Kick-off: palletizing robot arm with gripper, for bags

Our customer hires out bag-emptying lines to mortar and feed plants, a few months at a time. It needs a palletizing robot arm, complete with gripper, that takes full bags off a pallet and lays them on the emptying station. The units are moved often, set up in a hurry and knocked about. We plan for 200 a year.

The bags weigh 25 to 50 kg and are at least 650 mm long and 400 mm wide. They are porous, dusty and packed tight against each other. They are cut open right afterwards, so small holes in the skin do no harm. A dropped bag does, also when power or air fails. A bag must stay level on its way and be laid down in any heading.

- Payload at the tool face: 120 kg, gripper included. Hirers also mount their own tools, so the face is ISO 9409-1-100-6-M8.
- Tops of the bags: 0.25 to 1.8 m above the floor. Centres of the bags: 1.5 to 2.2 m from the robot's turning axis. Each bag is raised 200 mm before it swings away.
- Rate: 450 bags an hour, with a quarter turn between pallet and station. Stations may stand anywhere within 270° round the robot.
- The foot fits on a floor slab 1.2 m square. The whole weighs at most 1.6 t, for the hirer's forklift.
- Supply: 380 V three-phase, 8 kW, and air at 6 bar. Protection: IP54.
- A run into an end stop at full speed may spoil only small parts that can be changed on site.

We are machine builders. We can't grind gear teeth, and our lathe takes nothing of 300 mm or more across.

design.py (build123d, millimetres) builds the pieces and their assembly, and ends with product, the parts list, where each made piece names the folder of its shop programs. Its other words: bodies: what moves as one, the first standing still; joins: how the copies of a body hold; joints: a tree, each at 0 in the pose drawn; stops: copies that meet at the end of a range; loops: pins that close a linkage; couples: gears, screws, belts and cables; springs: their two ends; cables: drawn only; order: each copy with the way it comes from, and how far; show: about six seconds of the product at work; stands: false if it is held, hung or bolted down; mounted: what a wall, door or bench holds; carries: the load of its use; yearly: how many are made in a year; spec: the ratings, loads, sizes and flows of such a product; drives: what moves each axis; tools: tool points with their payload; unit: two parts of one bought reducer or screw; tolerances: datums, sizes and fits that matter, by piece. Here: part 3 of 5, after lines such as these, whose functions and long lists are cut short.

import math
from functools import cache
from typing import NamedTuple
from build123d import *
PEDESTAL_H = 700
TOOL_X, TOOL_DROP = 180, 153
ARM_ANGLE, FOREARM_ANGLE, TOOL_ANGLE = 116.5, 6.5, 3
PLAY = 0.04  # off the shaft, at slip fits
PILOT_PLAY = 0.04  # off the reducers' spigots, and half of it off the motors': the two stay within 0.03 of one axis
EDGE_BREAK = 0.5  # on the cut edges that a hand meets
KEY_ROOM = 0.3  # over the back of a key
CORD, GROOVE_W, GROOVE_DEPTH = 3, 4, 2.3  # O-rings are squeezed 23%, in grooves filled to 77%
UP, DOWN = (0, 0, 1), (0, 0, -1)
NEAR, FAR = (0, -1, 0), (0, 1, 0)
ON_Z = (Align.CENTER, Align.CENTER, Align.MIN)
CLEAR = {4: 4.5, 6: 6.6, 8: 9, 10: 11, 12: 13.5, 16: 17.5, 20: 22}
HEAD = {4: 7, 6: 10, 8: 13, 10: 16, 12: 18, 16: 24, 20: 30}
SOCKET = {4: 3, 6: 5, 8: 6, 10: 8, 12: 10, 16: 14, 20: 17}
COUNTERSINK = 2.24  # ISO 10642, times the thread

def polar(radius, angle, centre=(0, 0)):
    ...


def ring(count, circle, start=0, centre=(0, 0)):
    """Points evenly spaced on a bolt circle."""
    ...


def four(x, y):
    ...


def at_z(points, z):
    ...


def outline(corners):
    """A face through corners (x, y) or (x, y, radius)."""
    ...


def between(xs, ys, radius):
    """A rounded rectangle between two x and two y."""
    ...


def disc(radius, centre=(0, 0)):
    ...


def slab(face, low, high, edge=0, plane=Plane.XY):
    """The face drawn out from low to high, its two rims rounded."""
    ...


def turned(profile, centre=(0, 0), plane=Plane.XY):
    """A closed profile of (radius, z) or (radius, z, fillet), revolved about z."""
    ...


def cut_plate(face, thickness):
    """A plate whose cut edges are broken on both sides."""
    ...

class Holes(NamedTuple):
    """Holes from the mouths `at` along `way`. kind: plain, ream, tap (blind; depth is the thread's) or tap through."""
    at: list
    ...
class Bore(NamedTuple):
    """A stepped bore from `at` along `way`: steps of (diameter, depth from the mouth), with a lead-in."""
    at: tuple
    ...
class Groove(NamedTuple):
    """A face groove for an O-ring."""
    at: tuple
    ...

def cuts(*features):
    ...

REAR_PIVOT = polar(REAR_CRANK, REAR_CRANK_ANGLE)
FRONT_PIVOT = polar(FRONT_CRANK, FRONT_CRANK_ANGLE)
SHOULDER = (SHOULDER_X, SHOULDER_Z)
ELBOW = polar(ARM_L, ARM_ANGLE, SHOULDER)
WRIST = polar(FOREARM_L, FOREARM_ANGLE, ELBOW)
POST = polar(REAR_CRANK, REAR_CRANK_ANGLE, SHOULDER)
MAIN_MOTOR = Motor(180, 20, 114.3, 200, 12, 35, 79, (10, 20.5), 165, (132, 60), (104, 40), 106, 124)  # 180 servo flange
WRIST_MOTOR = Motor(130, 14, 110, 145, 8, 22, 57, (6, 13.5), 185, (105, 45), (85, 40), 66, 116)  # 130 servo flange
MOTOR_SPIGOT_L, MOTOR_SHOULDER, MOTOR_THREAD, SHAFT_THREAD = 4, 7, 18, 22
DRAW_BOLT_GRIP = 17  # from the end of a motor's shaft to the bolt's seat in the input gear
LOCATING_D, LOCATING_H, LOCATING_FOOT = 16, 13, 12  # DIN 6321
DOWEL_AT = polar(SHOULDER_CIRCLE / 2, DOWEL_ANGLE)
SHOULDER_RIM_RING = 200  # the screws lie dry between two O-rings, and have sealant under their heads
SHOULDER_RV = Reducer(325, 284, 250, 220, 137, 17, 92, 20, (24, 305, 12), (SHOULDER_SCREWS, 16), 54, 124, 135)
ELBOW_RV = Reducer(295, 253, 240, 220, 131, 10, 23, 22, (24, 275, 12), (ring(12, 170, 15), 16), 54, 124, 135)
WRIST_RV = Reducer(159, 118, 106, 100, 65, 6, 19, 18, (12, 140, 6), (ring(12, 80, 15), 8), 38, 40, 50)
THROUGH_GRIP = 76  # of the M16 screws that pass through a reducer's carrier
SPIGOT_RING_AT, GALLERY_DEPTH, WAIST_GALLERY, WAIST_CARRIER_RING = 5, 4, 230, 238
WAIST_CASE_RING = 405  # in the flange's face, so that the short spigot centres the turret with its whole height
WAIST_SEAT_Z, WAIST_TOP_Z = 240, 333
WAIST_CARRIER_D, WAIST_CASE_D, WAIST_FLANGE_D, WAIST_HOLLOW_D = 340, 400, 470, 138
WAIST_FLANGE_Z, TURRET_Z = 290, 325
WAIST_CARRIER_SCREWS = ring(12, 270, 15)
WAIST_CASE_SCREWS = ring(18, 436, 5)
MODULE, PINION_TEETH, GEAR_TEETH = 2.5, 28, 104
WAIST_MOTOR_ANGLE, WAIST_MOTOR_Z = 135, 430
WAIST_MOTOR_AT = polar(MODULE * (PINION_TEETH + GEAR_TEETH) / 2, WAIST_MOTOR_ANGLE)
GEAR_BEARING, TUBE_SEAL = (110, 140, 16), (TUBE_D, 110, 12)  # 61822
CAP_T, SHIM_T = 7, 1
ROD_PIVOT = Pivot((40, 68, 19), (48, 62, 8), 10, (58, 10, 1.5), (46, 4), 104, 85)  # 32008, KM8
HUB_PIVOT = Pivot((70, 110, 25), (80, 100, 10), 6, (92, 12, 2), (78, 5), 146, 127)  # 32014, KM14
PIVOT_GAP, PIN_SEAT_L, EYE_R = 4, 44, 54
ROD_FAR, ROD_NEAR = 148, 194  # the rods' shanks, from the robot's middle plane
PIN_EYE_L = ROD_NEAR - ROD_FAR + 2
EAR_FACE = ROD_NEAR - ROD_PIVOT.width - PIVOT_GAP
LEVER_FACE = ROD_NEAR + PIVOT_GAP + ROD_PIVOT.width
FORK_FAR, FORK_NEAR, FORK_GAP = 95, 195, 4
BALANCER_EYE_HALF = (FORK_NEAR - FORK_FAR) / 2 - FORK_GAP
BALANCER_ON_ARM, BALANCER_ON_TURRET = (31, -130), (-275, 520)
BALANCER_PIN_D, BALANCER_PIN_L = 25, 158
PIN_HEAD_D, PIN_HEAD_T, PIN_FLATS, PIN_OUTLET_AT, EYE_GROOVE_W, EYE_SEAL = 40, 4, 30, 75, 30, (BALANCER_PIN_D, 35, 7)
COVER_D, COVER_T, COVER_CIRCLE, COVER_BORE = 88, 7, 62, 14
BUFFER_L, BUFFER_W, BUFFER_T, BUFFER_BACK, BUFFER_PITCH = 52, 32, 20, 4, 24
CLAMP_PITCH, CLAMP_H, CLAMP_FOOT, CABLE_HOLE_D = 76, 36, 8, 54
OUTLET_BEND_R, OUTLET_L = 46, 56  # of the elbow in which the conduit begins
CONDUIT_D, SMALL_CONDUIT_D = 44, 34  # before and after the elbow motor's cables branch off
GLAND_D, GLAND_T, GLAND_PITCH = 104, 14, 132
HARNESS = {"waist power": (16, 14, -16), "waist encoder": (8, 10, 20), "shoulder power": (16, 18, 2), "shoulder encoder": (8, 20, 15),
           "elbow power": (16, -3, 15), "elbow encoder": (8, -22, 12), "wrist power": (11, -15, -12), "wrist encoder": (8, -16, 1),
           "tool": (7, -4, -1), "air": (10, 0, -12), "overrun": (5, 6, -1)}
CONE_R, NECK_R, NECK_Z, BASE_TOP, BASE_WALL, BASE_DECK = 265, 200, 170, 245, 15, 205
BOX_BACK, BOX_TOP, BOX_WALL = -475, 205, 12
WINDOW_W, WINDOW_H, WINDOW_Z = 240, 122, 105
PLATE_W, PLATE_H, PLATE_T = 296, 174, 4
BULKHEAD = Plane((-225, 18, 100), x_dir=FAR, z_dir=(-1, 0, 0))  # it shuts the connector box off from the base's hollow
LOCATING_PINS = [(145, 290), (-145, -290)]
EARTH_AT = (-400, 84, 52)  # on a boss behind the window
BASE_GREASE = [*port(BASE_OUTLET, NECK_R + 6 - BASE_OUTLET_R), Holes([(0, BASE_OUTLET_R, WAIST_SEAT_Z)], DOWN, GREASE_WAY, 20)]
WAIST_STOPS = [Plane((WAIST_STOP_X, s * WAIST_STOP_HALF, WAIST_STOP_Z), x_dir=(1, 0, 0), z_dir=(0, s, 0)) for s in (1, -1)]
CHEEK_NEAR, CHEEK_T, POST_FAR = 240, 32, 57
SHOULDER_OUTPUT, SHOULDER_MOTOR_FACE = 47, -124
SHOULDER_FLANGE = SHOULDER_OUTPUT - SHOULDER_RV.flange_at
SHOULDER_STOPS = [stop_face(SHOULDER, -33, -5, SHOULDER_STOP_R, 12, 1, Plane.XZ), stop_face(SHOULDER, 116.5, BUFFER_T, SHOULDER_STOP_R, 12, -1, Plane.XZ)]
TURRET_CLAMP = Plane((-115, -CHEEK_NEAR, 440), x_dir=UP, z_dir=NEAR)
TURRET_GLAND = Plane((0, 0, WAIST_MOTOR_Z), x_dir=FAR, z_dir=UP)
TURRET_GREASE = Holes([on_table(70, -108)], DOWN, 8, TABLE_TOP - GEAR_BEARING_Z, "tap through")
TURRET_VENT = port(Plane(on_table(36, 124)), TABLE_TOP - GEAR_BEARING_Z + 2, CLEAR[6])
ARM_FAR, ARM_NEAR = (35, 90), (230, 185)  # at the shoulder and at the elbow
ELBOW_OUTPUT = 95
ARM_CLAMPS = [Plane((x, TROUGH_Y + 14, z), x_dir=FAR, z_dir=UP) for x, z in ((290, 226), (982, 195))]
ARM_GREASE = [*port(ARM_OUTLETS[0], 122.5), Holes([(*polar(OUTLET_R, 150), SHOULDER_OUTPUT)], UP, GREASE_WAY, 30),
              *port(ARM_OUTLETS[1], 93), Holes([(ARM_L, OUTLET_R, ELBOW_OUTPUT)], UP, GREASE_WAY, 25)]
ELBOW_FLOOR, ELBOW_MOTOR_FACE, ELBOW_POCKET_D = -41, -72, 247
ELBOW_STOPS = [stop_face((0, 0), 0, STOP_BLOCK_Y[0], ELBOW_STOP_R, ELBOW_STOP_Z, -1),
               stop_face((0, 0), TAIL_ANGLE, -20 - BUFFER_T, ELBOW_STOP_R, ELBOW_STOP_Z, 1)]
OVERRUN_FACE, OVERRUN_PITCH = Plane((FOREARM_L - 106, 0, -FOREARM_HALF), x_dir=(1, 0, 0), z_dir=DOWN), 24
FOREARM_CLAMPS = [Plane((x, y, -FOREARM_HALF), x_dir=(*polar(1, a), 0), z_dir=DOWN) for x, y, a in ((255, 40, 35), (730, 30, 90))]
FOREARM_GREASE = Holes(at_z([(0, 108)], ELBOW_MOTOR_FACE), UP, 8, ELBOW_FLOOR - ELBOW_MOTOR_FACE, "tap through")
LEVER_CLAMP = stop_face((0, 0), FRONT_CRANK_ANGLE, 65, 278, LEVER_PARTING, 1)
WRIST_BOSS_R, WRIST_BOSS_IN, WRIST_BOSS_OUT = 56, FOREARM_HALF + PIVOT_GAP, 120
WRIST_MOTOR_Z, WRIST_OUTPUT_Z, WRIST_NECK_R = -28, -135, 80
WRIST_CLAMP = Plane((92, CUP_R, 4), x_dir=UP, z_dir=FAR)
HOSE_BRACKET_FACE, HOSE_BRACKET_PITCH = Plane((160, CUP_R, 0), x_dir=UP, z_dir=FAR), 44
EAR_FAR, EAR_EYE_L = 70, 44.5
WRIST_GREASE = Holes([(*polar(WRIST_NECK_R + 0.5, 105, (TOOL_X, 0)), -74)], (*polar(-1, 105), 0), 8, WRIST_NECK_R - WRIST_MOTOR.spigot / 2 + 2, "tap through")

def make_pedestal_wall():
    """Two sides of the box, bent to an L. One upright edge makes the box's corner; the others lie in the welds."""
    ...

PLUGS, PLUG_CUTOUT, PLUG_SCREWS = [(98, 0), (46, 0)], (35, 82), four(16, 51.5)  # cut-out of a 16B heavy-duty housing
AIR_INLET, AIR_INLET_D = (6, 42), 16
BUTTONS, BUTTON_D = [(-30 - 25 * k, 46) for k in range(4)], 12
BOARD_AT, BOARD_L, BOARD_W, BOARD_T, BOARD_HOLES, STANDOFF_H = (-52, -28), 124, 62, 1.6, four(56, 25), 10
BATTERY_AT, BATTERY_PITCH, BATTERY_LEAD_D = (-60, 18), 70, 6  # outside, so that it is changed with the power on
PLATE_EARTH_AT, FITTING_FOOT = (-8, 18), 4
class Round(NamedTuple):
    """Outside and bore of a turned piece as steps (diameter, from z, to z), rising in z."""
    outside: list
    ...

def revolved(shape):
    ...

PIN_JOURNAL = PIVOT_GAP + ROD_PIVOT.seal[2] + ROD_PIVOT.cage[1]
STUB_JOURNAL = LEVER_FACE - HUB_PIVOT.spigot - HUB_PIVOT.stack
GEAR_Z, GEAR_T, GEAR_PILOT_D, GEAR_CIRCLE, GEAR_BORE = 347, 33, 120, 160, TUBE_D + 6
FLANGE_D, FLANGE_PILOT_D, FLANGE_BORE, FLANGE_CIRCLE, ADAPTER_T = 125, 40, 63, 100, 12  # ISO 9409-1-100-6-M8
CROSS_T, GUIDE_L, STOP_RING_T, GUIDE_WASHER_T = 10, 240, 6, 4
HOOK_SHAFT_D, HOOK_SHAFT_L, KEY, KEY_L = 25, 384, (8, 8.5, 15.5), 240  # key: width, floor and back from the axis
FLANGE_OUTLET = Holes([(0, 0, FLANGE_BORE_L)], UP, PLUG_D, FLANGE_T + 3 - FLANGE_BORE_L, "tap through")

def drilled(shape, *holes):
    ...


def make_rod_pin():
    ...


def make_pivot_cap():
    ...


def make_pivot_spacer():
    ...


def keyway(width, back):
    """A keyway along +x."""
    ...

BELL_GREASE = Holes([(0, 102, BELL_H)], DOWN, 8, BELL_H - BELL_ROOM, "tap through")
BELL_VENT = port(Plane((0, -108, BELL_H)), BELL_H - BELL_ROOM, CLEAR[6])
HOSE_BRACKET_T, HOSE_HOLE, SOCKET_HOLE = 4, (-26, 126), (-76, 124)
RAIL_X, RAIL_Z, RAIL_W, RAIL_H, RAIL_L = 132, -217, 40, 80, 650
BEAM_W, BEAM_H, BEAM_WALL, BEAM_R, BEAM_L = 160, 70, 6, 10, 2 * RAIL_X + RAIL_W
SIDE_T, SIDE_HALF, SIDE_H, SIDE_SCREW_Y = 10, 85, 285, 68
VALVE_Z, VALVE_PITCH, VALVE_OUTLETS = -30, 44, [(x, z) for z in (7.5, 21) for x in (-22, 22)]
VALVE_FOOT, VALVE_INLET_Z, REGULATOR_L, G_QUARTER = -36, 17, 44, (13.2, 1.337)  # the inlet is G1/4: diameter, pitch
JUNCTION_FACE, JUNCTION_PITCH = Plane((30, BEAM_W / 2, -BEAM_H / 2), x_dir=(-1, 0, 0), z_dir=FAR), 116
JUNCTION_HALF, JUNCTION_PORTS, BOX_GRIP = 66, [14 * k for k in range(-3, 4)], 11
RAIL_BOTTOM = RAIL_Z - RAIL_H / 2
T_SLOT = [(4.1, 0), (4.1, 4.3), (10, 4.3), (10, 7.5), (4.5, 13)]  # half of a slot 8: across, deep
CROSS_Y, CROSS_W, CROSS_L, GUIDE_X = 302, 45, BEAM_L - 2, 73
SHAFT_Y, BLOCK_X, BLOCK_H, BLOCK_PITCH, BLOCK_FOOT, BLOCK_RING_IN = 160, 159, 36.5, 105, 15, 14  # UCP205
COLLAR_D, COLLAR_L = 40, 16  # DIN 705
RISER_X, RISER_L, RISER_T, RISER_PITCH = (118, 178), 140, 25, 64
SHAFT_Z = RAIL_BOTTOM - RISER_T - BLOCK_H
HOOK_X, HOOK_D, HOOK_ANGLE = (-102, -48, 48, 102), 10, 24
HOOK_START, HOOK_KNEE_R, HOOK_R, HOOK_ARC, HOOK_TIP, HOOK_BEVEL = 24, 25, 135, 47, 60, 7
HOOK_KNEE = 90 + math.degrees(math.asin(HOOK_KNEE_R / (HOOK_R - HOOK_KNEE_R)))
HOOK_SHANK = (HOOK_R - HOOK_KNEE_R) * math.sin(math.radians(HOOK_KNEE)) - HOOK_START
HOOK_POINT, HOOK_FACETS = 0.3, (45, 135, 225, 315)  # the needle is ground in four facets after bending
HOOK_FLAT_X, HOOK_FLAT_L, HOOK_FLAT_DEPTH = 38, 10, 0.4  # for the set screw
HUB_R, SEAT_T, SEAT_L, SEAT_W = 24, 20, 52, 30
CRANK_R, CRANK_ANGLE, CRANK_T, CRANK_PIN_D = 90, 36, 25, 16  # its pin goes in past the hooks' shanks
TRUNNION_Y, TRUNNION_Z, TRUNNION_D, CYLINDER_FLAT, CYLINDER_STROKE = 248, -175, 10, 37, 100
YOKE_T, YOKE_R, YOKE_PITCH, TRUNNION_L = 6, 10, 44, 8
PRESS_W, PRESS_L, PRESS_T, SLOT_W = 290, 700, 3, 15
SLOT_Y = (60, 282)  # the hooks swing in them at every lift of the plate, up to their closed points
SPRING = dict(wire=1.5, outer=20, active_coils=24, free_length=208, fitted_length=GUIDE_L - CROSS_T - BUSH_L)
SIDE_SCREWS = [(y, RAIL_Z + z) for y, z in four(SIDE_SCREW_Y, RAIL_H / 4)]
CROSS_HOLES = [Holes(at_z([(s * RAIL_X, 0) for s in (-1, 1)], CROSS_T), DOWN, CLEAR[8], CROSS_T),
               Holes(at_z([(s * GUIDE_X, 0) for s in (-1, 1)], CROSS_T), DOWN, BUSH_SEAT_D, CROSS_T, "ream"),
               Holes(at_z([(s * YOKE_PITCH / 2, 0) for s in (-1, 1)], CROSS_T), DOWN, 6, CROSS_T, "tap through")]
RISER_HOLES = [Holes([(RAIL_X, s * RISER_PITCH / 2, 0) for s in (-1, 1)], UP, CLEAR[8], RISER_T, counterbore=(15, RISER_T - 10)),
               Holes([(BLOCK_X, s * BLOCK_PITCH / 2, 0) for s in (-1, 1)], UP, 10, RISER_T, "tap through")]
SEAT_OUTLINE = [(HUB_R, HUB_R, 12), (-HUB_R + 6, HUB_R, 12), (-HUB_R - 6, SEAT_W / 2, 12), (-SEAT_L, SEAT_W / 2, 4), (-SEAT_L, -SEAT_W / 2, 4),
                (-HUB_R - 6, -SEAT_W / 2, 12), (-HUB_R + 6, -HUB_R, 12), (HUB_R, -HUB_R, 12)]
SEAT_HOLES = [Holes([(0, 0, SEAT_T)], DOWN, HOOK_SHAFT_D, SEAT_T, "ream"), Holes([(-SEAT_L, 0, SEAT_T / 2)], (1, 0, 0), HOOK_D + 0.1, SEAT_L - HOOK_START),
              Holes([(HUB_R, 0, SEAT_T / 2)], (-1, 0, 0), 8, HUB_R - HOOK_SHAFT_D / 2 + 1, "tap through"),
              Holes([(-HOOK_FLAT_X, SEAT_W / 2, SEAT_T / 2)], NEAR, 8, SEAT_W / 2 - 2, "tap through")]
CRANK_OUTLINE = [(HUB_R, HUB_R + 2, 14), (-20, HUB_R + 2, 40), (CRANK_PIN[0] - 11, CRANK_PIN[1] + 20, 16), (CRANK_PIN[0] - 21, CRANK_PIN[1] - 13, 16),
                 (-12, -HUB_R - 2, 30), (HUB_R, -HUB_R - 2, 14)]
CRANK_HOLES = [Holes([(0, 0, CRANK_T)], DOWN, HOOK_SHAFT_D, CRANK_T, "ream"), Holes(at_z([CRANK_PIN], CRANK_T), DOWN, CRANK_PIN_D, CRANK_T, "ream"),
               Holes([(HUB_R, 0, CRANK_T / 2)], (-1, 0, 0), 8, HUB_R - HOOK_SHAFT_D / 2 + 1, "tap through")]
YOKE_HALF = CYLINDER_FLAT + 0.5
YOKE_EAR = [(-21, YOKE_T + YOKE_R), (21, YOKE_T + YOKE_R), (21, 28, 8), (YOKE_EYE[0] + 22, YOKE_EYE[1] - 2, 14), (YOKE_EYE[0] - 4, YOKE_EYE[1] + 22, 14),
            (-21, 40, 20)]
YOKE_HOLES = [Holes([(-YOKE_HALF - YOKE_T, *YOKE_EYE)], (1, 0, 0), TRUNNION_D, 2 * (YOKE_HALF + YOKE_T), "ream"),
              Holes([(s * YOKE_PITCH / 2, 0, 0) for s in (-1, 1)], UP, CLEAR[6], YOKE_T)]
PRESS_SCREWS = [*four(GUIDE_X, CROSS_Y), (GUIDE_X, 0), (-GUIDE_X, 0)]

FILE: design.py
def rail_section():
    """40 x 80 slot-8 profile."""
    slot = outline([*T_SLOT, *((-x, y) for x, y in reversed(T_SLOT))])
    with BuildSketch() as section:
        RectangleRounded(RAIL_W, RAIL_H, 4)
        Circle(12.5, mode=Mode.SUBTRACT)
        with GridLocations(0, RAIL_H / 2, 1, 2):
            Circle(3.4, mode=Mode.SUBTRACT)
        for x, y, turn in ((0, -40, 0), (0, 40, 180), (20, 20, 90), (20, -20, 90), (-20, 20, -90), (-20, -20, -90)):
            add(Pos(x, y) * Rot(0, 0, turn) * slot, mode=Mode.SUBTRACT)
            fillet(section.vertices().sort_by_distance((x, y, 0))[:2], 1)
    return section.face()


def make_rail():
    with BuildPart() as part:
        extrude(rail_section(), RAIL_L / 2, both=True)
        chamfer([e for end in part.faces().filter_by(Plane.XY) for e in end.edges()], EDGE_BREAK)
    return part.part


def make_cross_plate():
    with BuildPart() as part:
        Box(CROSS_L, CROSS_W, CROSS_T, align=ON_Z)
        chamfer(part.edges().filter_by(Plane.XY), EDGE_BREAK)
        add(cuts(*CROSS_HOLES), mode=Mode.SUBTRACT)
    return part.part


def make_bearing_riser():
    with BuildPart() as part:
        extrude(between(RISER_X, (-RISER_L / 2, RISER_L / 2), 0), RISER_T)
        add(cuts(*RISER_HOLES), mode=Mode.SUBTRACT)
    return part.part


def keyed_hub(corners, thickness, holes):
    with BuildPart() as part:
        extrude(outline(corners), thickness)
        add(cuts(*holes), mode=Mode.SUBTRACT)
        extrude(keyway(KEY[0], KEY[2] + KEY_ROOM), thickness, mode=Mode.SUBTRACT)
    return part.part


def make_hook_seat():
    return keyed_hub(SEAT_OUTLINE, SEAT_T, SEAT_HOLES)


def make_hook_crank():
    return keyed_hub(CRANK_OUTLINE, CRANK_T, CRANK_HOLES)


def hook_path():
    with BuildLine() as path:
        shank = Line((HOOK_START, 0), (HOOK_START + HOOK_SHANK, 0))
        knee = JernArc(shank @ 1, shank % 1, HOOK_KNEE_R, -HOOK_KNEE)
        arc = JernArc(knee @ 1, knee % 1, HOOK_R, -HOOK_ARC)
        Line(arc @ 1, arc @ 1 + (arc % 1) * HOOK_TIP)
    return path.wire()


def hook_facets():
    """A frame for each facet of the needle: x runs back from the point, z out of the facet's side."""
    path = hook_path()
    return [Plane(Plane(path @ 1, x_dir=-(path % 1), z_dir=UP).location * Rot(turn, 0, 0)) for turn in HOOK_FACETS]


def make_hook():
    """The shank lies along x from the shaft's axis."""
    rise = math.tan(math.radians(HOOK_BEVEL)) * HOOK_TIP
    with BuildPart() as part:
        with BuildSketch(Plane.YZ.offset(HOOK_START)):
            Circle(HOOK_D / 2)
        sweep(path=hook_path())
        for facet in hook_facets():
            add(slab(outline([(0, HOOK_POINT), (HOOK_TIP, HOOK_POINT + rise), (HOOK_TIP, HOOK_D), (-1, HOOK_D), (-1, HOOK_POINT)]), -HOOK_D, HOOK_D,
                     plane=Plane(facet.location * Plane.XZ.location)), mode=Mode.SUBTRACT)
        with Locations((HOOK_FLAT_X, HOOK_FLAT_DEPTH - HOOK_D / 2)):
            Box(HOOK_FLAT_L, 1, HOOK_D, align=(Align.CENTER, Align.MAX, Align.CENTER), mode=Mode.SUBTRACT)
    return part.part


def make_cylinder_yoke():
    outer = YOKE_HALF + YOKE_T
    with BuildPart() as part:
        with BuildSketch(Plane.XZ):
            add(between((-outer, outer), (0, 40), YOKE_T + YOKE_R))
            add(between((-YOKE_HALF, YOKE_HALF), (YOKE_T, 40), YOKE_R), mode=Mode.SUBTRACT)
            add(between((-outer, outer), (YOKE_T + YOKE_R, 40), 0), mode=Mode.SUBTRACT)
        extrude(amount=YOKE_EAR[1][0], both=True)
        for x in (-outer, YOKE_HALF):
            add(slab(outline(YOKE_EAR), x, x + YOKE_T, plane=Plane.YZ))
        add(cuts(*YOKE_HOLES), mode=Mode.SUBTRACT)
    return part.part


def pressure_plate_plan():
    with BuildSketch() as plan:
        RectangleRounded(PRESS_W, PRESS_L, 8)
        with Locations([(x, s * sum(SLOT_Y) / 2) for x in HOOK_X for s in (-1, 1)]):
            SlotOverall(SLOT_Y[1] - SLOT_Y[0], SLOT_W, rotation=90, mode=Mode.SUBTRACT)
    return plan.face()


def make_pressure_plate():
    with BuildPart() as part:
        add(cut_plate(pressure_plate_plan(), PRESS_T))
        with BuildSketch(), Locations(PRESS_SCREWS):
            Circle(CLEAR[6] / 2)
        extrude(amount=PRESS_T, mode=Mode.SUBTRACT)
    return part.part


def make_plate_spring():
    with BuildPart() as part:
        with BuildSketch():
            Circle(SPRING["outer"] / 2)
            Circle(SPRING["outer"] / 2 - SPRING["wire"], mode=Mode.SUBTRACT)
        extrude(amount=SPRING["fitted_length"])
    return part.part


# ---------------------------------------------------------------- bought parts
def tube(outside, bore, low, high):
    return turned([(bore / 2, low), (outside / 2, low), (outside / 2, high), (bore / 2, high)])


def shank(d, length):
    return [(0, -length), (d / 2 - 0.6, -length), (d / 2, 0.6 - length)]


def hexagon(across, low, high):
    return slab(outline(ring(6, across / math.cos(math.pi / 6))), low, high)


def socket_screw(profile, across, top, depth):
    with BuildPart() as part:
        add(turned(profile))
        add(hexagon(across, top - depth, top), mode=Mode.SUBTRACT)
    return part.part


@cache
def cap_screw(d, length):
    r = HEAD[d] / 2
    return socket_screw([*shank(d, length), (d / 2, 0), (r, 0), (r, 0.9 * d), (r - 0.1 * d, d), (0, d)], SOCKET[d], d, 0.55 * d)


@cache
def countersunk_screw(d, length):
    r = d * COUNTERSINK / 2
    return socket_screw([*shank(d, length), (d / 2, d / 2 - r), (r, 0), (0, 0)], 4, 0, 2.6)


def button_screw(d, length):
    return socket_screw([*shank(d, length), (d / 2, 0), (5.25, 0), (5.25, 0.5), (4.4, 2), (2.5, 3.3), (0, 3.3)], 4, 3.3, 2)


@cache
def set_screw(d, length):
    return socket_screw([*shank(d, length), (d / 2, 0), (0, 0)], d / 2, 0, 0.4 * length)


def trunnion_screw():
    """ISO 7379 shoulder screw; the origin is where the shoulder seats."""
    r, grip = (TRUNNION_D - 2 * PLAY) / 2, TRUNNION_L
    return socket_screw([*shank(8, 12), (4, 0), (r, 0), (r, grip), (8, grip), (8, grip + 7), (0, grip + 7)], 5, grip + 7, 4)


def nyloc_nut():
    with BuildPart() as part:
        add(hexagon(13, 0, 6.8))
        add(tube(12.2, 0, 6.8, 9.2))
        Cylinder(4, 30, mode=Mode.SUBTRACT)
    return part.part


def dowel(d, length):
    return revolved(Round([(d, 0, length)], edge=d / 10))


def o_ring(bore):
    with BuildPart() as part:
        Torus((bore + CORD) / 2, CORD / 2)
    return part.part


def stretched_ring(seat):
    """An O-ring as it lies in a spigot's groove, stretched by 2 to 3%."""
    return o_ring(seat - 2 * GROOVE_DEPTH)


def spigot_groove(seat, z):
    return tube(seat, seat - 2 * GROOVE_DEPTH, z - GROOVE_W / 2, z + GROOVE_W / 2)


def shim(pivot):
    return tube(pivot.bearing[1] - 0.4, pivot.seal[1], 0, SHIM_T)


def lifting_eye():
    """DIN 580 M16."""
    with BuildPart() as part:
        add(turned([*shank(16, 27), (8, 0), (17.5, 0), (17.5, 6), (11, 13), (0, 13)]))
        with Locations((0, 0, 32)):
            Torus(24.5, 7, rotation=(90, 0, 0))
    return part.part


def grease_nipple():
    """DIN 71412 M8."""
    with BuildPart() as part:
        add(turned([*shank(8, 6), (4, 0), (2.2, 4), (2.2, 7), (3.25, 9), (2, 11), (0, 11)]))
        add(hexagon(9, 0, 4))
    return part.part


def flush_nipple():
    """DIN 3405 M8."""
    with BuildPart() as part:
        add([turned([*shank(8, 6), (4, 0), (0, 0)]), hexagon(9, 0, 3)])
        add(turned([(0, 1), (1, 1), (3, 3), (0, 3)]), mode=Mode.SUBTRACT)
    return part.part


def locating_pin(flattened):
    """DIN 6321; the flattened one bears across the line between the two."""
    r, foot = LOCATING_D / 2 - PLAY / 4, (LOCATING_FOOT + PLAY) / 2
    with BuildPart() as part:
        add(turned([*shank(2 * foot, LOCATING_FOOT), (foot, 0), (r, 0), (r, LOCATING_H - 4), (r - 1, LOCATING_H), (0, LOCATING_H)]))
        if flattened:
            add(slab(disc(LOCATING_D) - outline([(6.5, 0), (1.5, r + 1), (-1.5, r + 1), (-6.5, 0), (-1.5, -r - 1), (1.5, -r - 1)]), 0, LOCATING_H), mode=Mode.SUBTRACT)
    return part.part


def taper_rings(pivot):
    """Cone and cup of a tapered roller bearing; the cone's large end is down."""
    (bore, outside, width), wall = pivot.bearing, (pivot.bearing[1] - pivot.bearing[0]) / 2
    large, small = bore / 2 + 0.75 * wall, bore / 2 + 0.45 * wall
    cone = turned([(bore / 2, 0), (large - 1, 0), (large, 1), (large, 3), (small, width), (bore / 2, width)])
    cup = turned([(large + 0.04, 3), (outside / 2, 3), (outside / 2, width), (small + 0.04, width)])
    return cone, cup


def ball_rings(bore, outside, width):
    mid = (bore + outside) / 4
    race = lambda r: [(r, 0), (r, width * 0.25), (r + 3, width * 0.4), (r + 3, width * 0.6), (r, width * 0.75), (r, width)]
    return turned([(bore / 2, width), (bore / 2, 0), *race(mid - 2)]), turned([(outside / 2, width), (outside / 2, 0), *race(mid - 1.96)])

def lip_seal(bore, outside, width):
    r, R = bore / 2, outside / 2
    return turned([(r + 2, 0), (R, 0), (R, width), (R - 1.5, width), (R - 1.5, 2), (r + 3, 2), (r + 2.5, width - 2), (r, width - 2.5), (r, width - 3.5)])


def locknut(pivot):
    d, (outside, t, _) = pivot.bearing[0], pivot.nut
    with BuildPart() as part:
        add(turned([(d / 2, 0), (d / 2 + 5, 0), (outside / 2, 2.5), (outside / 2, t), (d / 2, t)]))
        with PolarLocations(outside / 2, 4):
            Box(5, 6, 2 * t, mode=Mode.SUBTRACT)
    return part.part


def motor_parts(m):
    """Stator, rotor, brake and encoder of a servo motor; the flange's face is z = 0 and the shaft points up."""
    half, waist = m.flange / 2, m.circle / 2 - HEAD[m.screw] / 2 - 2
    journal, r, back = m.shaft + 5, (m.shaft - PLAY / 2) / 2, -m.body_l
    core, tail = (back + 18, -m.flange_t - 8), back - m.brake[1]
    with BuildPart() as stator:
        add(slab(outline([(x, y, 0.13 * m.flange) for x, y in four(half, half)]), -m.flange_t, 0))
        with BuildSketch(Plane.XY.offset(back)):
            Rectangle(m.flange - 4, m.flange - 4)
            Rectangle(2 * waist, 2 * waist, rotation=45, mode=Mode.INTERSECT)
        extrude(amount=m.body_l - m.flange_t)
        add(tube(m.spigot - PILOT_PLAY / 2, 0, 0, MOTOR_SPIGOT_L))
        add(slab(between((half - 4, half + 16), (-20, 20), 3), back + 8, back + 48))
        add(Plane((half + 16, 0, back + 28), z_dir=(1, 0, 0)).location * tube(30, 0, 0, 22))  # power and brake plug
        add([tube(journal + 0.08, 0, back, MOTOR_SPIGOT_L), tube(m.rotor_d + 1.5, 0, core[0] - 0.1, core[1] + 0.1)], mode=Mode.SUBTRACT)
        with Locations(ring(4, m.circle, 45)):
            Cylinder(CLEAR[m.screw] / 2, 2 * m.flange_t, mode=Mode.SUBTRACT)
    with BuildPart() as rotor:
        add([tube(m.rotor_d, 0, *core), tube(journal, 0, tail - 12, MOTOR_SHOULDER), turned([(0, 0), (r, 0), (r, m.shaft_l - 1), (r - 1, m.shaft_l), (0, m.shaft_l)])])
        with BuildSketch(Plane.YZ), Locations((0, (MOTOR_SHOULDER + m.shaft_l) / 2)):
            SlotOverall(m.shaft_l - MOTOR_SHOULDER - 12, m.key[0] - PLAY / 2, rotation=90)
        extrude(amount=m.key[1])
        add(tube(8, 0, m.shaft_l - SHAFT_THREAD, m.shaft_l), mode=Mode.SUBTRACT)
    brake = turned([(journal / 2 + 1, tail), (m.brake[0] / 2, tail, 4), (m.brake[0] / 2, back), (journal / 2 + 1, back)])
    with BuildPart() as encoder:
        add(turned([(0, tail - m.cap[1]), (m.cap[0] / 2 - 3, tail - m.cap[1], 8), (m.cap[0] / 2, tail), (0, tail)]))
        add(Plane((m.cap[0] / 2 - 6, 0, tail - m.cap[1] / 2), z_dir=(1, 0, 0)).location * tube(22, 0, 0, 28))  # encoder plug
        add(tube(journal + 2, 0, tail - 14, tail), mode=Mode.SUBTRACT)
    return stator.part, rotor.part, brake, encoder.part


def reducer_parts(rv, motor, motor_face, through=False):
    """Case, carrier and input gear of a cycloidal reducer; motor_face is the z of the motor's flange.
    The gear is a loose part, which a bolt draws against the shoulder of the motor's shaft."""
    r, end, gap = rv.output / 2, -rv.length, 0.05
    top, foot = -rv.flange_at, -rv.flange_at - rv.flange_t
    pins, step = (0.3 * end, 0.65 * end), 0.035 * rv.output
    rim = [(r, pins[0]), (r - step, pins[0]), (r - step, pins[1]), (r - step / 2, pins[1]), (r - step / 2, end)]
    spigot, tail = (rv.spigot - PILOT_PLAY) / 2, (rv.tail - PILOT_PLAY) / 2
    behind = [(tail, foot), (tail, end)] if through else [(spigot, foot), (spigot, foot - 10), (tail, foot - 10), (tail, end)]
    with BuildPart() as case:
        bore = [(x + gap, z + gap * (-1, -1, 1, 1, 0)[k]) for k, (x, z) in enumerate(rim)]
        add(turned([(r + gap, -rv.nose), (spigot, -rv.nose), (spigot, top), (rv.flange / 2, top), (rv.flange / 2, foot), *behind, *reversed(bore)]))
        add(cuts(Holes(at_z(ring(*rv.case_screws[:2], 180 / rv.case_screws[0]), top), DOWN, CLEAR[rv.case_screws[2]], rv.flange_t)), mode=Mode.SUBTRACT)
        add(spigot_groove(rv.tail if through else rv.spigot, foot - SPIGOT_RING_AT), mode=Mode.SUBTRACT)
    with BuildPart() as carrier:
        add(turned([(0, 0), (r - PILOT_PLAY / 2, 0), (r - PILOT_PLAY / 2, -rv.nose), (r, -rv.nose), *rim, (0, end)]))
        add([*cuts(Bore((0, 0, end), UP, [(rv.input_d + 2, rv.length)]), Groove((0, 0, 0), DOWN, rv.face_ring)), tube(rv.gallery, 0, -GALLERY_DEPTH, 0)],
            mode=Mode.SUBTRACT)
        screws, d = rv.output_screws
        if through:
            add(cuts(Holes(at_z(screws, end), UP, CLEAR[d], rv.length, counterbore=(HEAD[d] + 1, rv.length - THROUGH_GRIP)),
                     Bore((*DOWEL_AT, 0), DOWN, [(LOCATING_D + 2 * PLAY, LOCATING_H + 1)]), Groove((0, 0, 0), DOWN, SHOULDER_RIM_RING)), mode=Mode.SUBTRACT)
        else:
            add(cuts(Holes(at_z(screws, 0), DOWN, d, 2 * d - 1)), mode=Mode.SUBTRACT)
    gear_r, start, shaft_end, tip = rv.input_d / 2, motor_face + MOTOR_SHOULDER, motor_face + motor.shaft_l, -0.25 * rv.length
    with BuildPart() as gear:
        add(turned([(0, start), (gear_r, start), (gear_r, tip - 2), (gear_r - 2, tip), (0, tip)]))
        add(cuts(Bore((0, 0, start), UP, [(motor.shaft, shaft_end + 2 - start)], (0.5, 0.5)),
                 Holes([(0, 0, tip)], DOWN, CLEAR[8], tip - shaft_end, counterbore=(15, tip - shaft_end - DRAW_BOLT_GRIP))), mode=Mode.SUBTRACT)
        add(slab(keyway(motor.key[0], motor.key[1] + KEY_ROOM), start, shaft_end + 2), mode=Mode.SUBTRACT)
    return case.part, carrier.part, gear.part


def waist_reducer_parts():
    """Case, carrier and input sleeve of the hollow reducer."""
    r, hollow, gap = WAIST_CARRIER_D / 2, WAIST_HOLLOW_D / 2, 0.05
    body, flange, low = (WAIST_CASE_D - PILOT_PLAY) / 2, WAIST_FLANGE_D / 2, BASE_TOP + 2
    with BuildPart() as case:
        add(turned([(r + gap, low), (body, low), (body, WAIST_FLANGE_Z), (flange, WAIST_FLANGE_Z, 3), (flange, TURRET_Z), (body, TURRET_Z), (body, WAIST_TOP_Z),
                    (r + gap, WAIST_TOP_Z), (r + gap, 305 - gap), (r - 8, 305 - gap), (r - 8, 270 + gap), (r + gap, 270 + gap)]))
        add(cuts(Holes(at_z(WAIST_CASE_SCREWS, WAIST_FLANGE_Z), UP, CLEAR[12], TURRET_Z - WAIST_FLANGE_Z)), mode=Mode.SUBTRACT)
        add(cuts(Groove((0, 0, TURRET_Z), DOWN, WAIST_CASE_RING)), mode=Mode.SUBTRACT)
    with BuildPart() as carrier:
        add(tube(WAIST_CARRIER_D - PILOT_PLAY, WAIST_HOLLOW_D, WAIST_SEAT_Z, WAIST_TOP_Z))
        add([tube(WAIST_CASE_D, WAIST_CARRIER_D - 16.1, 270, 305), tube(WAIST_HOLLOW_D + 14, 0, 280 - gap, 296 + gap)], mode=Mode.SUBTRACT)
        add(cuts(Holes(at_z(WAIST_CARRIER_SCREWS, WAIST_SEAT_Z), UP, 16, 31), Groove((0, 0, WAIST_SEAT_Z), UP, WAIST_CARRIER_RING)), mode=Mode.SUBTRACT)
        crank_holes = Holes(at_z(ring(3, 192), WAIST_SEAT_Z), UP, 34, WAIST_TOP_Z - WAIST_SEAT_Z)  # the grease sinks through them
        add([tube(WAIST_GALLERY, 0, WAIST_SEAT_Z, WAIST_SEAT_Z + GALLERY_DEPTH), *cuts(crank_holes)], mode=Mode.SUBTRACT)
    with BuildPart() as sleeve:
        add([tube(2 * (hollow - gap), GEAR_BORE, 260, GEAR_Z), tube(WAIST_HOLLOW_D + 13.9, GEAR_BORE, 280, 296),
             tube(GEAR_CIRCLE + 24, GEAR_BORE, WAIST_TOP_Z + 2, GEAR_Z),
             tube(GEAR_PILOT_D - PLAY, GEAR_BORE, GEAR_Z, GEAR_Z + 4)])
        add(cuts(Holes(at_z(ring(6, GEAR_CIRCLE), GEAR_Z), DOWN, 8, GEAR_Z - WAIST_TOP_Z)), mode=Mode.SUBTRACT)
    return case.part, carrier.part, sleeve.part


BALANCER_PIN_AT = polar(math.hypot(*BALANCER_ON_ARM), ARM_ANGLE + math.degrees(math.atan2(BALANCER_ON_ARM[1], BALANCER_ON_ARM[0])), SHOULDER)
BALANCER_L = math.dist(BALANCER_ON_TURRET, BALANCER_PIN_AT)


def balancer_parts():
    """Cylinder and rod of the nitrogen spring, along x from the rear eye."""
    half, along, r = BALANCER_EYE_HALF, Plane.YZ, (BALANCER_PIN_D + PLAY) / 2
    steps = [(r + 1, EYE_GROOVE_W / 2), (r, EYE_GROOVE_W / 2), (r, half - EYE_SEAL[2]), (EYE_SEAL[1] / 2, half - EYE_SEAL[2]), (EYE_SEAL[1] / 2, half), (0, half)]
    eye_bore = turned([*((x, -z) for x, z in reversed(steps)), *steps])
    bands = [p for x in (130, 165, 215) for p in ((42, x), (44, x), (44, x + 10), (42, x + 10))]
    with BuildPart() as cylinder:
        add(turned([(0, 20), (30, 20), (42, 48), *bands, (42, 440), (36, 452), (0, 452)], plane=along))
        add(tube(68, 0, -half, half))
        add([eye_bore, turned([(0, 60), (33, 60), (33, 410), (22.55, 410), (22.55, 452), (0, 452)], plane=along)], mode=Mode.SUBTRACT)
    with BuildPart() as rod:
        add(turned([(0, 372), (32.95, 372), (32.95, 392), (22.5, 392), (22.5, BALANCER_L - 14), (0, BALANCER_L - 14)], plane=along))
        add(Pos(BALANCER_L) * tube(60, 0, -half, half))
        add(Pos(BALANCER_L) * eye_bore, mode=Mode.SUBTRACT)
    return cylinder.part, rod.part


CRANK_PIN_AT = polar(CRANK_R, CRANK_ANGLE)
TRUNNION_AT = (TRUNNION_Y - SHAFT_Y, TRUNNION_Z - SHAFT_Z)
CYLINDER_L = math.dist(CRANK_PIN_AT, TRUNNION_AT)


def air_cylinder_parts():
    """Barrel and rod with its clevis; y runs up the barrel from the trunnion, z along the trunnion."""
    along, eye, gap = Plane((0, 0, 0), x_dir=(1, 0, 0), z_dir=FAR), -CYLINDER_L, CRANK_T / 2 + 0.3
    with BuildPart() as barrel:
        add(turned([(0, -22), (16, -22), (16, -14), (36, -14), (36, 22), (34.5, 22), (34.5, 186), (36, 186), (36, 214, 3), (0, 214)], plane=along))
        add(slab(disc(13), -CYLINDER_FLAT, CYLINDER_FLAT))
        for s in (1, -1):
            add(tube(8, 0, *sorted((s * (CYLINDER_FLAT - 15), s * CYLINDER_FLAT))), mode=Mode.SUBTRACT)
            add(Pos(0, 200) * tube(14, 0, *sorted((s * 26, s * CYLINDER_FLAT))), mode=Mode.SUBTRACT)  # the cap's spare pivot holes
        for y in (4, 200):
            add(Plane((34, y, 0), z_dir=(1, 0, 0)).location * tube(17, 0, 0, 15))  # push-in ports
        add(turned([(0, -22), (10.04, -22), (10.04, 40), (31.5, 40), (31.5, 170), (0, 170)], plane=along), mode=Mode.SUBTRACT)
    with BuildPart() as rod:
        add(turned([(0, -36), (10, -36), (10, 40 + CYLINDER_STROKE), (31.46, 40 + CYLINDER_STROKE), (31.46, 170), (0, 170)], plane=along))
        add(slab(outline([(15, -32, 3), (-15, -32, 3), (-15, eye - 17, 12), (15, eye - 17, 12)]), -gap - 9, gap + 9))
        add([slab(between((-20, 20), (eye - 20, eye + 45), 0), -gap, gap), Pos(0, eye) * tube(CRANK_PIN_D, 0, -30, 30)], mode=Mode.SUBTRACT)
    return barrel.part, rod.part


CLEVIS_HALF = CRANK_T / 2 + 9.3


def clevis_pin():
    r = (CRANK_PIN_D - PLAY) / 2
    return turned([(0, CLEVIS_HALF + 4), (11, CLEVIS_HALF + 4), (11, CLEVIS_HALF), (r, CLEVIS_HALF), (r, -CLEVIS_HALF - 0.2), (6, -CLEVIS_HALF - 0.2),
                   (6, -CLEVIS_HALF - 1.55),
                   (r, -CLEVIS_HALF - 1.55), (r, -CLEVIS_HALF - 5), (0, -CLEVIS_HALF - 5)])


def e_clip():
    """DIN 6799 12."""
    with BuildPart() as part:
        add(tube(23, 12, 0, 1.3))
        add(slab(between((0, 12), (-5.2, 5.2), 0), 0, 1.3), mode=Mode.SUBTRACT)
    return part.part


def pillow_block_parts():
    """UCP205: z along the shaft, the foot toward +y."""
    race = lambda r: [(r, -12), (r, -5), (r + 4, -2), (r + 4, 2), (r, 5), (r, 12)]
    with BuildPart() as housing:
        add(slab(between((-RISER_L / 2, RISER_L / 2), (BLOCK_H - BLOCK_FOOT, BLOCK_H), 2), -19, 19))
        add(slab(outline([(-42, BLOCK_H - 2), (-33, -35, 30), (33, -35, 30), (42, BLOCK_H - 2)]), -12, 12, 3))
        add(turned([(0, 12), (0, -12), *race(19.04)]), mode=Mode.SUBTRACT)
        add(cuts(Holes([(s * BLOCK_PITCH / 2, BLOCK_H, 0) for s in (-1, 1)], NEAR, CLEAR[10], BLOCK_FOOT)), mode=Mode.SUBTRACT)
    with BuildPart() as inner:
        add(turned([(HOOK_SHAFT_D / 2, 25), (HOOK_SHAFT_D / 2, -BLOCK_RING_IN), (19, -BLOCK_RING_IN), *race(19)[1:-1], (19, 25)]))
        add(cuts(Holes([(0, -19, 19)], FAR, 6, 9)), mode=Mode.SUBTRACT)
    return housing.part, inner.part


def shaft_collar():
    ends = (-COLLAR_L / 2, COLLAR_L / 2)
    return drilled(Round([(COLLAR_D, *ends)], [(HOOK_SHAFT_D, *ends)]), Holes([(0, -COLLAR_D / 2, 0)], FAR, 8, COLLAR_D / 2))


def t_nut():
    """Slot-8 nut; z = 0 is the face of the rail, x runs along the slot."""
    half = [(3.9, -1.5), (3.9, -4.3), (9, -4.3), (9, -7.3), (5.5, -11)]
    with BuildPart() as part:
        add(slab(outline([*half, *((-x, y) for x, y in reversed(half))]), -11, 11, plane=Plane.YZ))
        add(slab(between((-12, 12), (-4, 4), 0), -4.3, 0), mode=Mode.SUBTRACT)
        add(tube(8, 0, -12, 0), mode=Mode.SUBTRACT)
    return part.part


def shaft_key():
    with BuildPart() as part:
        with BuildSketch(Plane.YZ.offset(KEY[1])):
            SlotOverall(KEY_L - 0.4, KEY[0] - PLAY / 2, rotation=90)
        extrude(amount=KEY[2] - KEY[1])
    return part.part


def buffer():
    screws = [(s * BUFFER_PITCH / 2, 0) for s in (-1, 1)]
    with BuildPart() as part:
        add(slab(between((-BUFFER_L / 2, BUFFER_L / 2), (-BUFFER_W / 2, BUFFER_W / 2), 4), 0, BUFFER_T))
        add(cuts(Holes(at_z(screws, BUFFER_BACK), UP, 14, BUFFER_T), Holes(at_z(screws, BUFFER_BACK), DOWN, CLEAR[6], BUFFER_BACK, countersink=6 * COUNTERSINK)),
            mode=Mode.SUBTRACT)
    return part.part


def conduit_clamp(d, half=20):
    """Its foot lies along x; the conduit runs along y."""
    r = d / 2 + 8
    with BuildPart() as part:
        add(slab(between((-CLAMP_PITCH / 2 - 9, CLAMP_PITCH / 2 + 9), (-24, 24), 5), 0, CLAMP_FOOT))
        add(slab(outline([(-r, 0), (r, 0), (r, CLAMP_H + r, r - 4), (-r, CLAMP_H + r, r - 4)]), -half, half, plane=Plane.XZ))
        add(slab(disc(d / 2 + 1, (0, CLAMP_H)), -half, half, plane=Plane.XZ), mode=Mode.SUBTRACT)
        with GridLocations(CLAMP_PITCH, 0, 2, 1):
            Cylinder(CLEAR[6] / 2, 2 * CLAMP_FOOT, mode=Mode.SUBTRACT)
    return part.part


BRANCH_HALF, SPUR_L, SPUR = 42, 72, Plane((0, -18, CLAMP_H), x_dir=(1, 0, 0), z_dir=(0, 1, 1)).location


def conduit_branch():
    """The large conduit ends in it and the small one begins; two cables leave by its spur."""
    with BuildPart() as part:
        add([conduit_clamp(CONDUIT_D, BRANCH_HALF), SPUR * tube(42, 0, 25, SPUR_L)])
        add([SPUR * tube(34, 0, 0, SPUR_L), slab(disc(CONDUIT_D / 2 + 1, (0, CLAMP_H)), -BRANCH_HALF, BRANCH_HALF, plane=Plane.XZ)], mode=Mode.SUBTRACT)
        add(slab(disc(CONDUIT_D / 2 + 2, (0, CLAMP_H)) - disc(SMALL_CONDUIT_D / 2 + 1, (0, CLAMP_H)), -BRANCH_HALF, 10 - BRANCH_HALF, plane=Plane.XZ))
    return part.part


def harness_gland():
    """A split plate whose rubber inserts grip and seal each line of the harness."""
    with BuildPart() as part:
        add([tube(GLAND_D, 0, 0, GLAND_T), slab(between((-GLAND_PITCH / 2 - 10, GLAND_PITCH / 2 + 10), (-14, 14), 9), 0, GLAND_T)])
        with BuildSketch():
            for d, u, v in HARNESS.values():
                with Locations((u, v)):
                    Circle(d / 2)
            with GridLocations(GLAND_PITCH, 0, 2, 1):
                Circle(CLEAR[6] / 2)
        extrude(amount=GLAND_T, mode=Mode.SUBTRACT)
    return part.part


def screwed_box(xs, half, height, pitch):
    """A sensor or a distribution box, with two sunk screws along x."""
    with BuildPart() as part:
        add(slab(between(xs, (-half, half), 3), 0, height))
        add(cuts(Holes([(s * pitch / 2, 0, height) for s in (-1, 1)], DOWN, CLEAR[6], height, counterbore=(11, height - BOX_GRIP))), mode=Mode.SUBTRACT)
    return part.part


def distribution_box():
    """The leads' plugs hang from its -y side."""
    with BuildPart() as part:
        add(screwed_box((-JUNCTION_HALF, JUNCTION_HALF), 16, 20, JUNCTION_PITCH))
        for x in JUNCTION_PORTS:
            add(Plane((x, -16, 10), z_dir=NEAR).location * tube(10, 0, 0, 14))
    return part.part


def earth_terminal():
    """The wire enters along -y."""
    with BuildPart() as part:
        add([tube(10, 0, 0, FITTING_FOOT), slab(between((-3.5, 3.5), (4, 18), 1), 0, FITTING_FOOT)])
        Cylinder(CLEAR[4] / 2, 12, mode=Mode.SUBTRACT)
    return part.part


def conduit_elbow():
    """It covers the cable hole, and bends the lines round to -y."""
    r = CONDUIT_D / 2 + 1
    with BuildPart() as part:
        add(slab(between((-CLAMP_PITCH / 2 - 9, CLAMP_PITCH / 2 + 9), (-OUTLET_L, 34), 5), 0, CLAMP_FOOT))
        add(slab(outline([(-OUTLET_L, 0), (32, 0), (32, CLAMP_H + 28, 16), (-OUTLET_L, CLAMP_H + 28, 4)]), -30, 30, plane=Plane.YZ))
        with BuildSketch(Plane.XZ.offset(OUTLET_BEND_R)) as bore, Locations((0, CLAMP_H)):
            Circle(r)
        revolve(bore.sketch, Axis((0, -OUTLET_BEND_R, CLAMP_H - OUTLET_BEND_R), (-1, 0, 0)), 90, mode=Mode.SUBTRACT)
        extrude(bore.sketch, OUTLET_L - OUTLET_BEND_R, mode=Mode.SUBTRACT)
        Cylinder(CABLE_HOLE_D / 2, 2 * CLAMP_FOOT, mode=Mode.SUBTRACT)
        with GridLocations(CLAMP_PITCH, 0, 2, 1):
            Cylinder(CLEAR[6] / 2, 2 * CLAMP_FOOT, mode=Mode.SUBTRACT)
    return part.part


def heavy_plug():
    """16B bulkhead housing with its hood latched on."""
    with BuildPart() as part:
        add([slab(between((-21.5, 21.5), (-58.5, 58.5), 4), 0, FITTING_FOOT), slab(between((-16, 16), (-40, 40), 2), -18, 0),
             slab(between((-21.5, 21.5), (-46, 46), 4), FITTING_FOOT, 30)])
        add(slab(outline([(-46, 30), (46, 30), (40, 78, 8), (-16, 92, 8), (-46, 66, 8)]), -21, 21, 3, Plane.YZ))
        add(Plane((0, -28, 76), z_dir=(0, -1, 1)).location * tube(32, 0, 0, 30))
        with Locations(PLUG_SCREWS):
            Cylinder(CLEAR[4] / 2, 12, mode=Mode.SUBTRACT)
    return part.part


def bulkhead_fitting(bore):
    with BuildPart() as part:
        add([hexagon(20, 0, 6), tube(AIR_INLET_D, 0, -16, 14)])
        add(tube(bore, 0, -16, 14), mode=Mode.SUBTRACT)
    return part.part


def panel_nut(d, across, thickness):
    with BuildPart() as part:
        add(hexagon(across, -thickness, 0))
        add(tube(d, 0, -thickness, 0), mode=Mode.SUBTRACT)
    return part.part


def push_button():
    """A collar stands higher than the button, so that a knock can't release a brake."""
    return turned([(0, -20), (BUTTON_D / 2, -20), (BUTTON_D / 2, 0), (9, 0), (9, 10), (7.5, 10), (7.5, 3), (4, 3), (4, 7), (0, 7)])


def battery_pack():
    with BuildPart() as part:
        add([slab(between((-BATTERY_PITCH / 2 - 6, BATTERY_PITCH / 2 + 6), (-9, 9), 3), 0, FITTING_FOOT),
             slab(between((-28, 28), (-9, 9), 3), FITTING_FOOT, 36)])
        with GridLocations(BATTERY_PITCH, 0, 2, 1):
            Cylinder(CLEAR[4] / 2, 12, mode=Mode.SUBTRACT)
    return part.part


def air_valve():
    """5/2 valve with a coil at each end; below, the supply port between the twin outlets."""
    with BuildPart() as part:
        add([slab(between((-32, 32), (VALVE_FOOT, 10), 2), 0, 28), slab(between((-58, 58), (-16, 16), 3), 2, 26)])
        for x, z in VALVE_OUTLETS:
            add(Plane((x, VALVE_FOOT, z), z_dir=NEAR).location * tube(12.5, 0, 0, 12))
        add(cuts(Holes([(s * VALVE_PITCH / 2, -28, 28) for s in (-1, 1)], DOWN, CLEAR[6], 28, counterbore=(11, 28 - BOX_GRIP)),
                 Holes([(0, VALVE_FOOT, VALVE_INLET_Z)], FAR, G_QUARTER[0], 11)), mode=Mode.SUBTRACT)
    return part.part


def regulator():
    """It stands in the valve's inlet, and the hose is pushed into its end."""
    with BuildPart() as part:
        add([tube(G_QUARTER[0], 0, -8, 0), hexagon(17, 0, REGULATOR_L - 12), tube(16, 0, 0, REGULATOR_L)])
        add([tube(8, 0, -8, REGULATOR_L), tube(10, 0, REGULATOR_L - 12, REGULATOR_L)], mode=Mode.SUBTRACT)
    return part.part


# ---------------------------------------------------------------- where the links stand
FLAT, FLIP = Rot(90, 0, 0), Rot(180, 0, 0)
BASE = Pos(0, 0, PEDESTAL_H)
AT_SHOULDER, AT_ELBOW, AT_POST, AT_WRIST = (BASE * Pos(x, 0, z) * FLAT for x, z in (SHOULDER, ELBOW, POST, WRIST))
ARM = AT_SHOULDER * Rot(0, 0, ARM_ANGLE)
FOREARM = AT_ELBOW * Rot(0, 0, FOREARM_ANGLE)
CURVED_ROD = AT_POST * Rot(0, 0, ARM_ANGLE)
TOP_ROD = AT_ELBOW * Pos(*FRONT_PIVOT) * Rot(0, 0, FOREARM_ANGLE)
HOUSING = BASE * Pos(WRIST[0], 0, WRIST[1])
FLANGE = HOUSING * Pos(TOOL_X, 0, -TOOL_DROP) * Rot(0, 0, TOOL_ANGLE)
GRIPPER = FLANGE * Pos(0, 0, -ADAPTER_T)
PANEL = BASE * Plane((BOX_BACK, 0, WINDOW_Z), x_dir=NEAR, z_dir=(-1, 0, 0)).location
BALANCER = BASE * Pos(BALANCER_ON_TURRET[0], -(FORK_FAR + FORK_NEAR) / 2, BALANCER_ON_TURRET[1]) * FLAT * Rot(
    0, 0, math.degrees(math.atan2(BALANCER_PIN_AT[1] - BALANCER_ON_TURRET[1], BALANCER_PIN_AT[0] - BALANCER_ON_TURRET[0])))

# Motors and reducers. Each drive's frame has the motor's shaft along its +z.
GEAR = BASE * Rot(0, 0, WAIST_MOTOR_ANGLE)
PINION = BASE * Pos(*WAIST_MOTOR_AT) * Rot(0, 0, WAIST_MOTOR_ANGLE + 180 / PINION_TEETH)
WAIST_MOTOR = BASE * Pos(*WAIST_MOTOR_AT, WAIST_MOTOR_Z) * Rot(0, 0, WAIST_MOTOR_ANGLE - 180) * FLIP
BELL = AT_SHOULDER * Pos(0, 0, SHOULDER_FLANGE - SHOULDER_RV.flange_t) * FLIP
MOTORS = [WAIST_MOTOR, AT_SHOULDER * Pos(0, 0, SHOULDER_MOTOR_FACE) * Rot(0, 0, 180), FOREARM * Pos(0, 0, ELBOW_MOTOR_FACE)]
ROTORS = [PINION * Pos(0, 0, WAIST_MOTOR_Z) * FLIP, AT_SHOULDER * Pos(0, 0, SHOULDER_MOTOR_FACE), MOTORS[2]]
TOOL_MOTOR = HOUSING * Pos(TOOL_X, 0, WRIST_MOTOR_Z) * Rot(0, 0, 90) * FLIP
GEARED = [(ROTORS[1], MAIN_MOTOR), (ROTORS[2], MAIN_MOTOR), (TOOL_MOTOR, WRIST_MOTOR)]
TOOL_REDUCER = HOUSING * Pos(TOOL_X, 0, WRIST_OUTPUT_Z) * Rot(0, 0, 90) * FLIP

# Rod pivots (post, lever's rear arm, lever's front arm, wrist's ear) from the collar of their pins, and the wrist's two ends.
PINS = [AT_POST * Pos(0, 0, EAR_FACE), AT_ELBOW * Pos(*REAR_PIVOT, ROD_NEAR), AT_ELBOW * Pos(*FRONT_PIVOT, ROD_NEAR), AT_WRIST * Pos(*FRONT_PIVOT, EAR_FACE)]
KEEPERS = [pin * Pos(0, 0, -length) * FLIP for pin, length in zip(PINS, (PIN_EYE_L, PIN_EYE_L, PIN_EYE_L, EAR_EYE_L))]
WRIST_ENDS = [AT_WRIST, AT_WRIST * FLIP]
EYE_TURNS = [ARM_ANGLE, 0, 0, FOREARM_ANGLE]
CAPS = [*(pin * Pos(0, 0, PIVOT_GAP + ROD_PIVOT.width) * Rot(0, 0, turn) for pin, turn in zip(PINS, EYE_TURNS)),
        *(end * Pos(0, 0, WRIST_BOSS_OUT) for end in WRIST_ENDS)]
OUTER_BEARINGS = [cap * Pos(0, 0, -ROD_PIVOT.spigot - ROD_PIVOT.bearing[2]) for cap in CAPS]
INNER_BEARINGS = [pin * Pos(0, 0, PIN_JOURNAL + ROD_PIVOT.bearing[2]) * FLIP for pin in PINS]
HUB_CAP = AT_ELBOW * Pos(0, 0, LEVER_FACE)
HUB_BEARINGS = [AT_ELBOW * Pos(0, 0, STUB_JOURNAL + HUB_PIVOT.bearing[2]) * FLIP, HUB_CAP * Pos(0, 0, -HUB_PIVOT.spigot - HUB_PIVOT.bearing[2])]
COVERS = [ARM * Pos(*BALANCER_ON_ARM, ARM_NEAR[0] - COVER_T), BASE * Pos(BALANCER_ON_TURRET[0], -POST_FAR, BALANCER_ON_TURRET[1]) * FLAT * Rot(0, 180, 0)]
EYE_SEALS = [BALANCER * Pos(x) * turn * Pos(0, 0, BALANCER_EYE_HALF - EYE_SEAL[2]) for x in (0, BALANCER_L) for turn in (Rot(), FLIP)]
BUFFERS = [*(BASE * face.location for face in (*WAIST_STOPS, *SHOULDER_STOPS)), *(FOREARM * face.location for face in ELBOW_STOPS)]
OUTLET = BASE * TURRET_CLAMP.location
CLAMPS = [*(ARM * face.location for face in ARM_CLAMPS), AT_ELBOW * LEVER_CLAMP.location,
          *(FOREARM * face.location for face in FOREARM_CLAMPS), HOUSING * WRIST_CLAMP.location]
FITTINGS = ["Conduit clamp-1", "Conduit clamp-2", "Conduit clamp-3", "Conduit branch-1", "Small conduit clamp-1", "Small conduit clamp-2"]
EARTHS = [BASE * Plane(EARTH_AT, x_dir=UP, z_dir=(-1, 0, 0)).location * Rot(0, 0, -90), PANEL * Pos(*PLATE_EARTH_AT) * FLIP * Rot(0, 0, -90)]
BRACKET = HOUSING * HOSE_BRACKET_FACE.location
UNIONS = [(PANEL * Pos(*AIR_INLET), PLATE_T), (BRACKET * Pos(*HOSE_HOLE), HOSE_BRACKET_T)]
TOOL_SOCKET = BRACKET * Pos(*SOCKET_HOLE)
GLANDS = [BASE * BULKHEAD.location * Pos(0, 0, GLAND_T) * Rot(0, 180, 0), BASE * TURRET_GLAND.location]
OVERRUN = FOREARM * OVERRUN_FACE.location
LOCATORS = [BASE * Pos(x, y) * Rot(0, 0, math.degrees(math.atan2(y, x))) for x, y in LOCATING_PINS]
# Nipples of waist, shoulder, elbow and wrist; the plugs of their outlets, and of the vents of the first two.
NIPPLES = [frame * holes.seats()[0] for frame, holes in ((BASE, TURRET_GREASE), (BELL, BELL_GREASE), (FOREARM, FOREARM_GREASE), (HOUSING, WRIST_GREASE))]
GREASE_PLUGS = [frame * holes.seats()[0] for frame, holes in ((BASE, BASE_GREASE[0]), (ARM, ARM_GREASE[0]), (ARM, ARM_GREASE[3]), (FLANGE, FLANGE_OUTLET),
                                                              (BASE, TURRET_VENT[0]), (BELL, BELL_VENT[0]))]
BOARD = PANEL * Pos(*BOARD_AT, -STANDOFF_H) * FLIP

# The gripper's two ends and two sides are turned half round from each other. A shaft's frame has x outward and y up.
HALVES = [GRIPPER, GRIPPER * Rot(0, 0, 180)]
SHAFTS = [half * Plane((0, -SHAFT_Y, SHAFT_Z), x_dir=NEAR, z_dir=(-1, 0, 0)).location for half in HALVES]
KEYED = [shaft * Rot(0, 0, HOOK_ANGLE + 180) for shaft in SHAFTS]
SEATS = [keyed * Pos(0, 0, x - SEAT_T / 2) for keyed in KEYED for x in HOOK_X]
CRANKS = [keyed * Pos(0, 0, -CRANK_T / 2) for keyed in KEYED]
CYLINDER_LEAN = math.degrees(math.atan2(TRUNNION_AT[0] - CRANK_PIN_AT[0], TRUNNION_AT[1] - CRANK_PIN_AT[1]))
CYLINDERS = [shaft * Pos(*TRUNNION_AT) * Rot(0, 0, -CYLINDER_LEAN) for shaft in SHAFTS]
BLOCKS = [shaft * turn * Pos(0, 0, BLOCK_X) for shaft in SHAFTS for turn in (Rot(), Rot(0, 180, 0))]
COLLARS = [block * Pos(0, 0, -BLOCK_RING_IN - COLLAR_L / 2) for block in BLOCKS]
RISERS = [half * Pos(0, y, RAIL_BOTTOM - RISER_T) for half in HALVES for y in (-SHAFT_Y, SHAFT_Y)]
CROSSES = [*(half * Pos(0, -CROSS_Y, RAIL_BOTTOM - CROSS_T) for half in HALVES), GRIPPER * Pos(0, 0, RAIL_BOTTOM - CROSS_T)]
GUIDES = [cross * Pos(s * GUIDE_X) for cross in CROSSES for s in (-1, 1)]

YOKES = [cross * Pos(0, 0, CROSS_T) for cross in CROSSES[:2]]
SIDES = [half * Plane.YZ.offset(BEAM_L / 2).location for half in HALVES]
VALVE = SIDES[0] * Pos(0, VALVE_Z, SIDE_T)
REGULATOR = VALVE * Pos(0, VALVE_FOOT, VALVE_INLET_Z) * FLAT
JUNCTION, PLATE_SENSOR = GRIPPER * JUNCTION_FACE.location, CROSSES[2] * FLIP
RAIL_SCREWS = ([side * Pos(x, y, SIDE_T) for side in SIDES for x, y in SIDE_SCREWS]
               + [cross * Pos(s * RAIL_X) * FLIP * Rot(0, 0, 90) for cross in CROSSES for s in (-1, 1)]
               + [riser * Pos(x, y, RISER_T - 10) * FLIP * Rot(0, 0, 90) for riser in RISERS for x, y, _ in RISER_HOLES[0].at])


def behind_flange(rv):
    """Where the O-ring lies on a reducer's case."""
    return Pos(0, 0, -rv.flange_at - rv.flange_t - SPIGOT_RING_AT)


def face_ring(rv):
    """The O-ring in a reducer's output face."""
    return Pos(0, 0, -GROOVE_DEPTH / 2) * o_ring(rv.face_ring)


def screws(frame, holes, grip, d, length):
    return [frame * seat * cap_screw(d, length) for seat in holes.seats(grip)]


if __name__ == "__main__":
    stator, rotor, brake, encoder = motor_parts(MAIN_MOTOR)
    tool_stator, tool_rotor, tool_brake, tool_encoder = motor_parts(WRIST_MOTOR)
    waist_case, waist_carrier, waist_sleeve = waist_reducer_parts()
    shoulder_case, shoulder_carrier, shoulder_input = reducer_parts(SHOULDER_RV, MAIN_MOTOR, SHOULDER_MOTOR_FACE - SHOULDER_OUTPUT, through=True)
    elbow_case, elbow_carrier, elbow_input = reducer_parts(ELBOW_RV, MAIN_MOTOR, ELBOW_MOTOR_FACE - ELBOW_OUTPUT)
    tool_case, tool_carrier, tool_input = reducer_parts(WRIST_RV, WRIST_MOTOR, WRIST_OUTPUT_Z - WRIST_MOTOR_Z)
    (cone, cup), (hub_cone, hub_cup), (gear_inner, gear_outer) = taper_rings(ROD_PIVOT), taper_rings(HUB_PIVOT), ball_rings(*GEAR_BEARING)
    (gas_cylinder, gas_rod), (barrel, piston), (block, block_ring) = balancer_parts(), air_cylinder_parts(), pillow_block_parts()
    wall, rod_pin, pivot_cap, spacer = make_pedestal_wall(), make_rod_pin(), make_pivot_cap(), make_pivot_spacer()
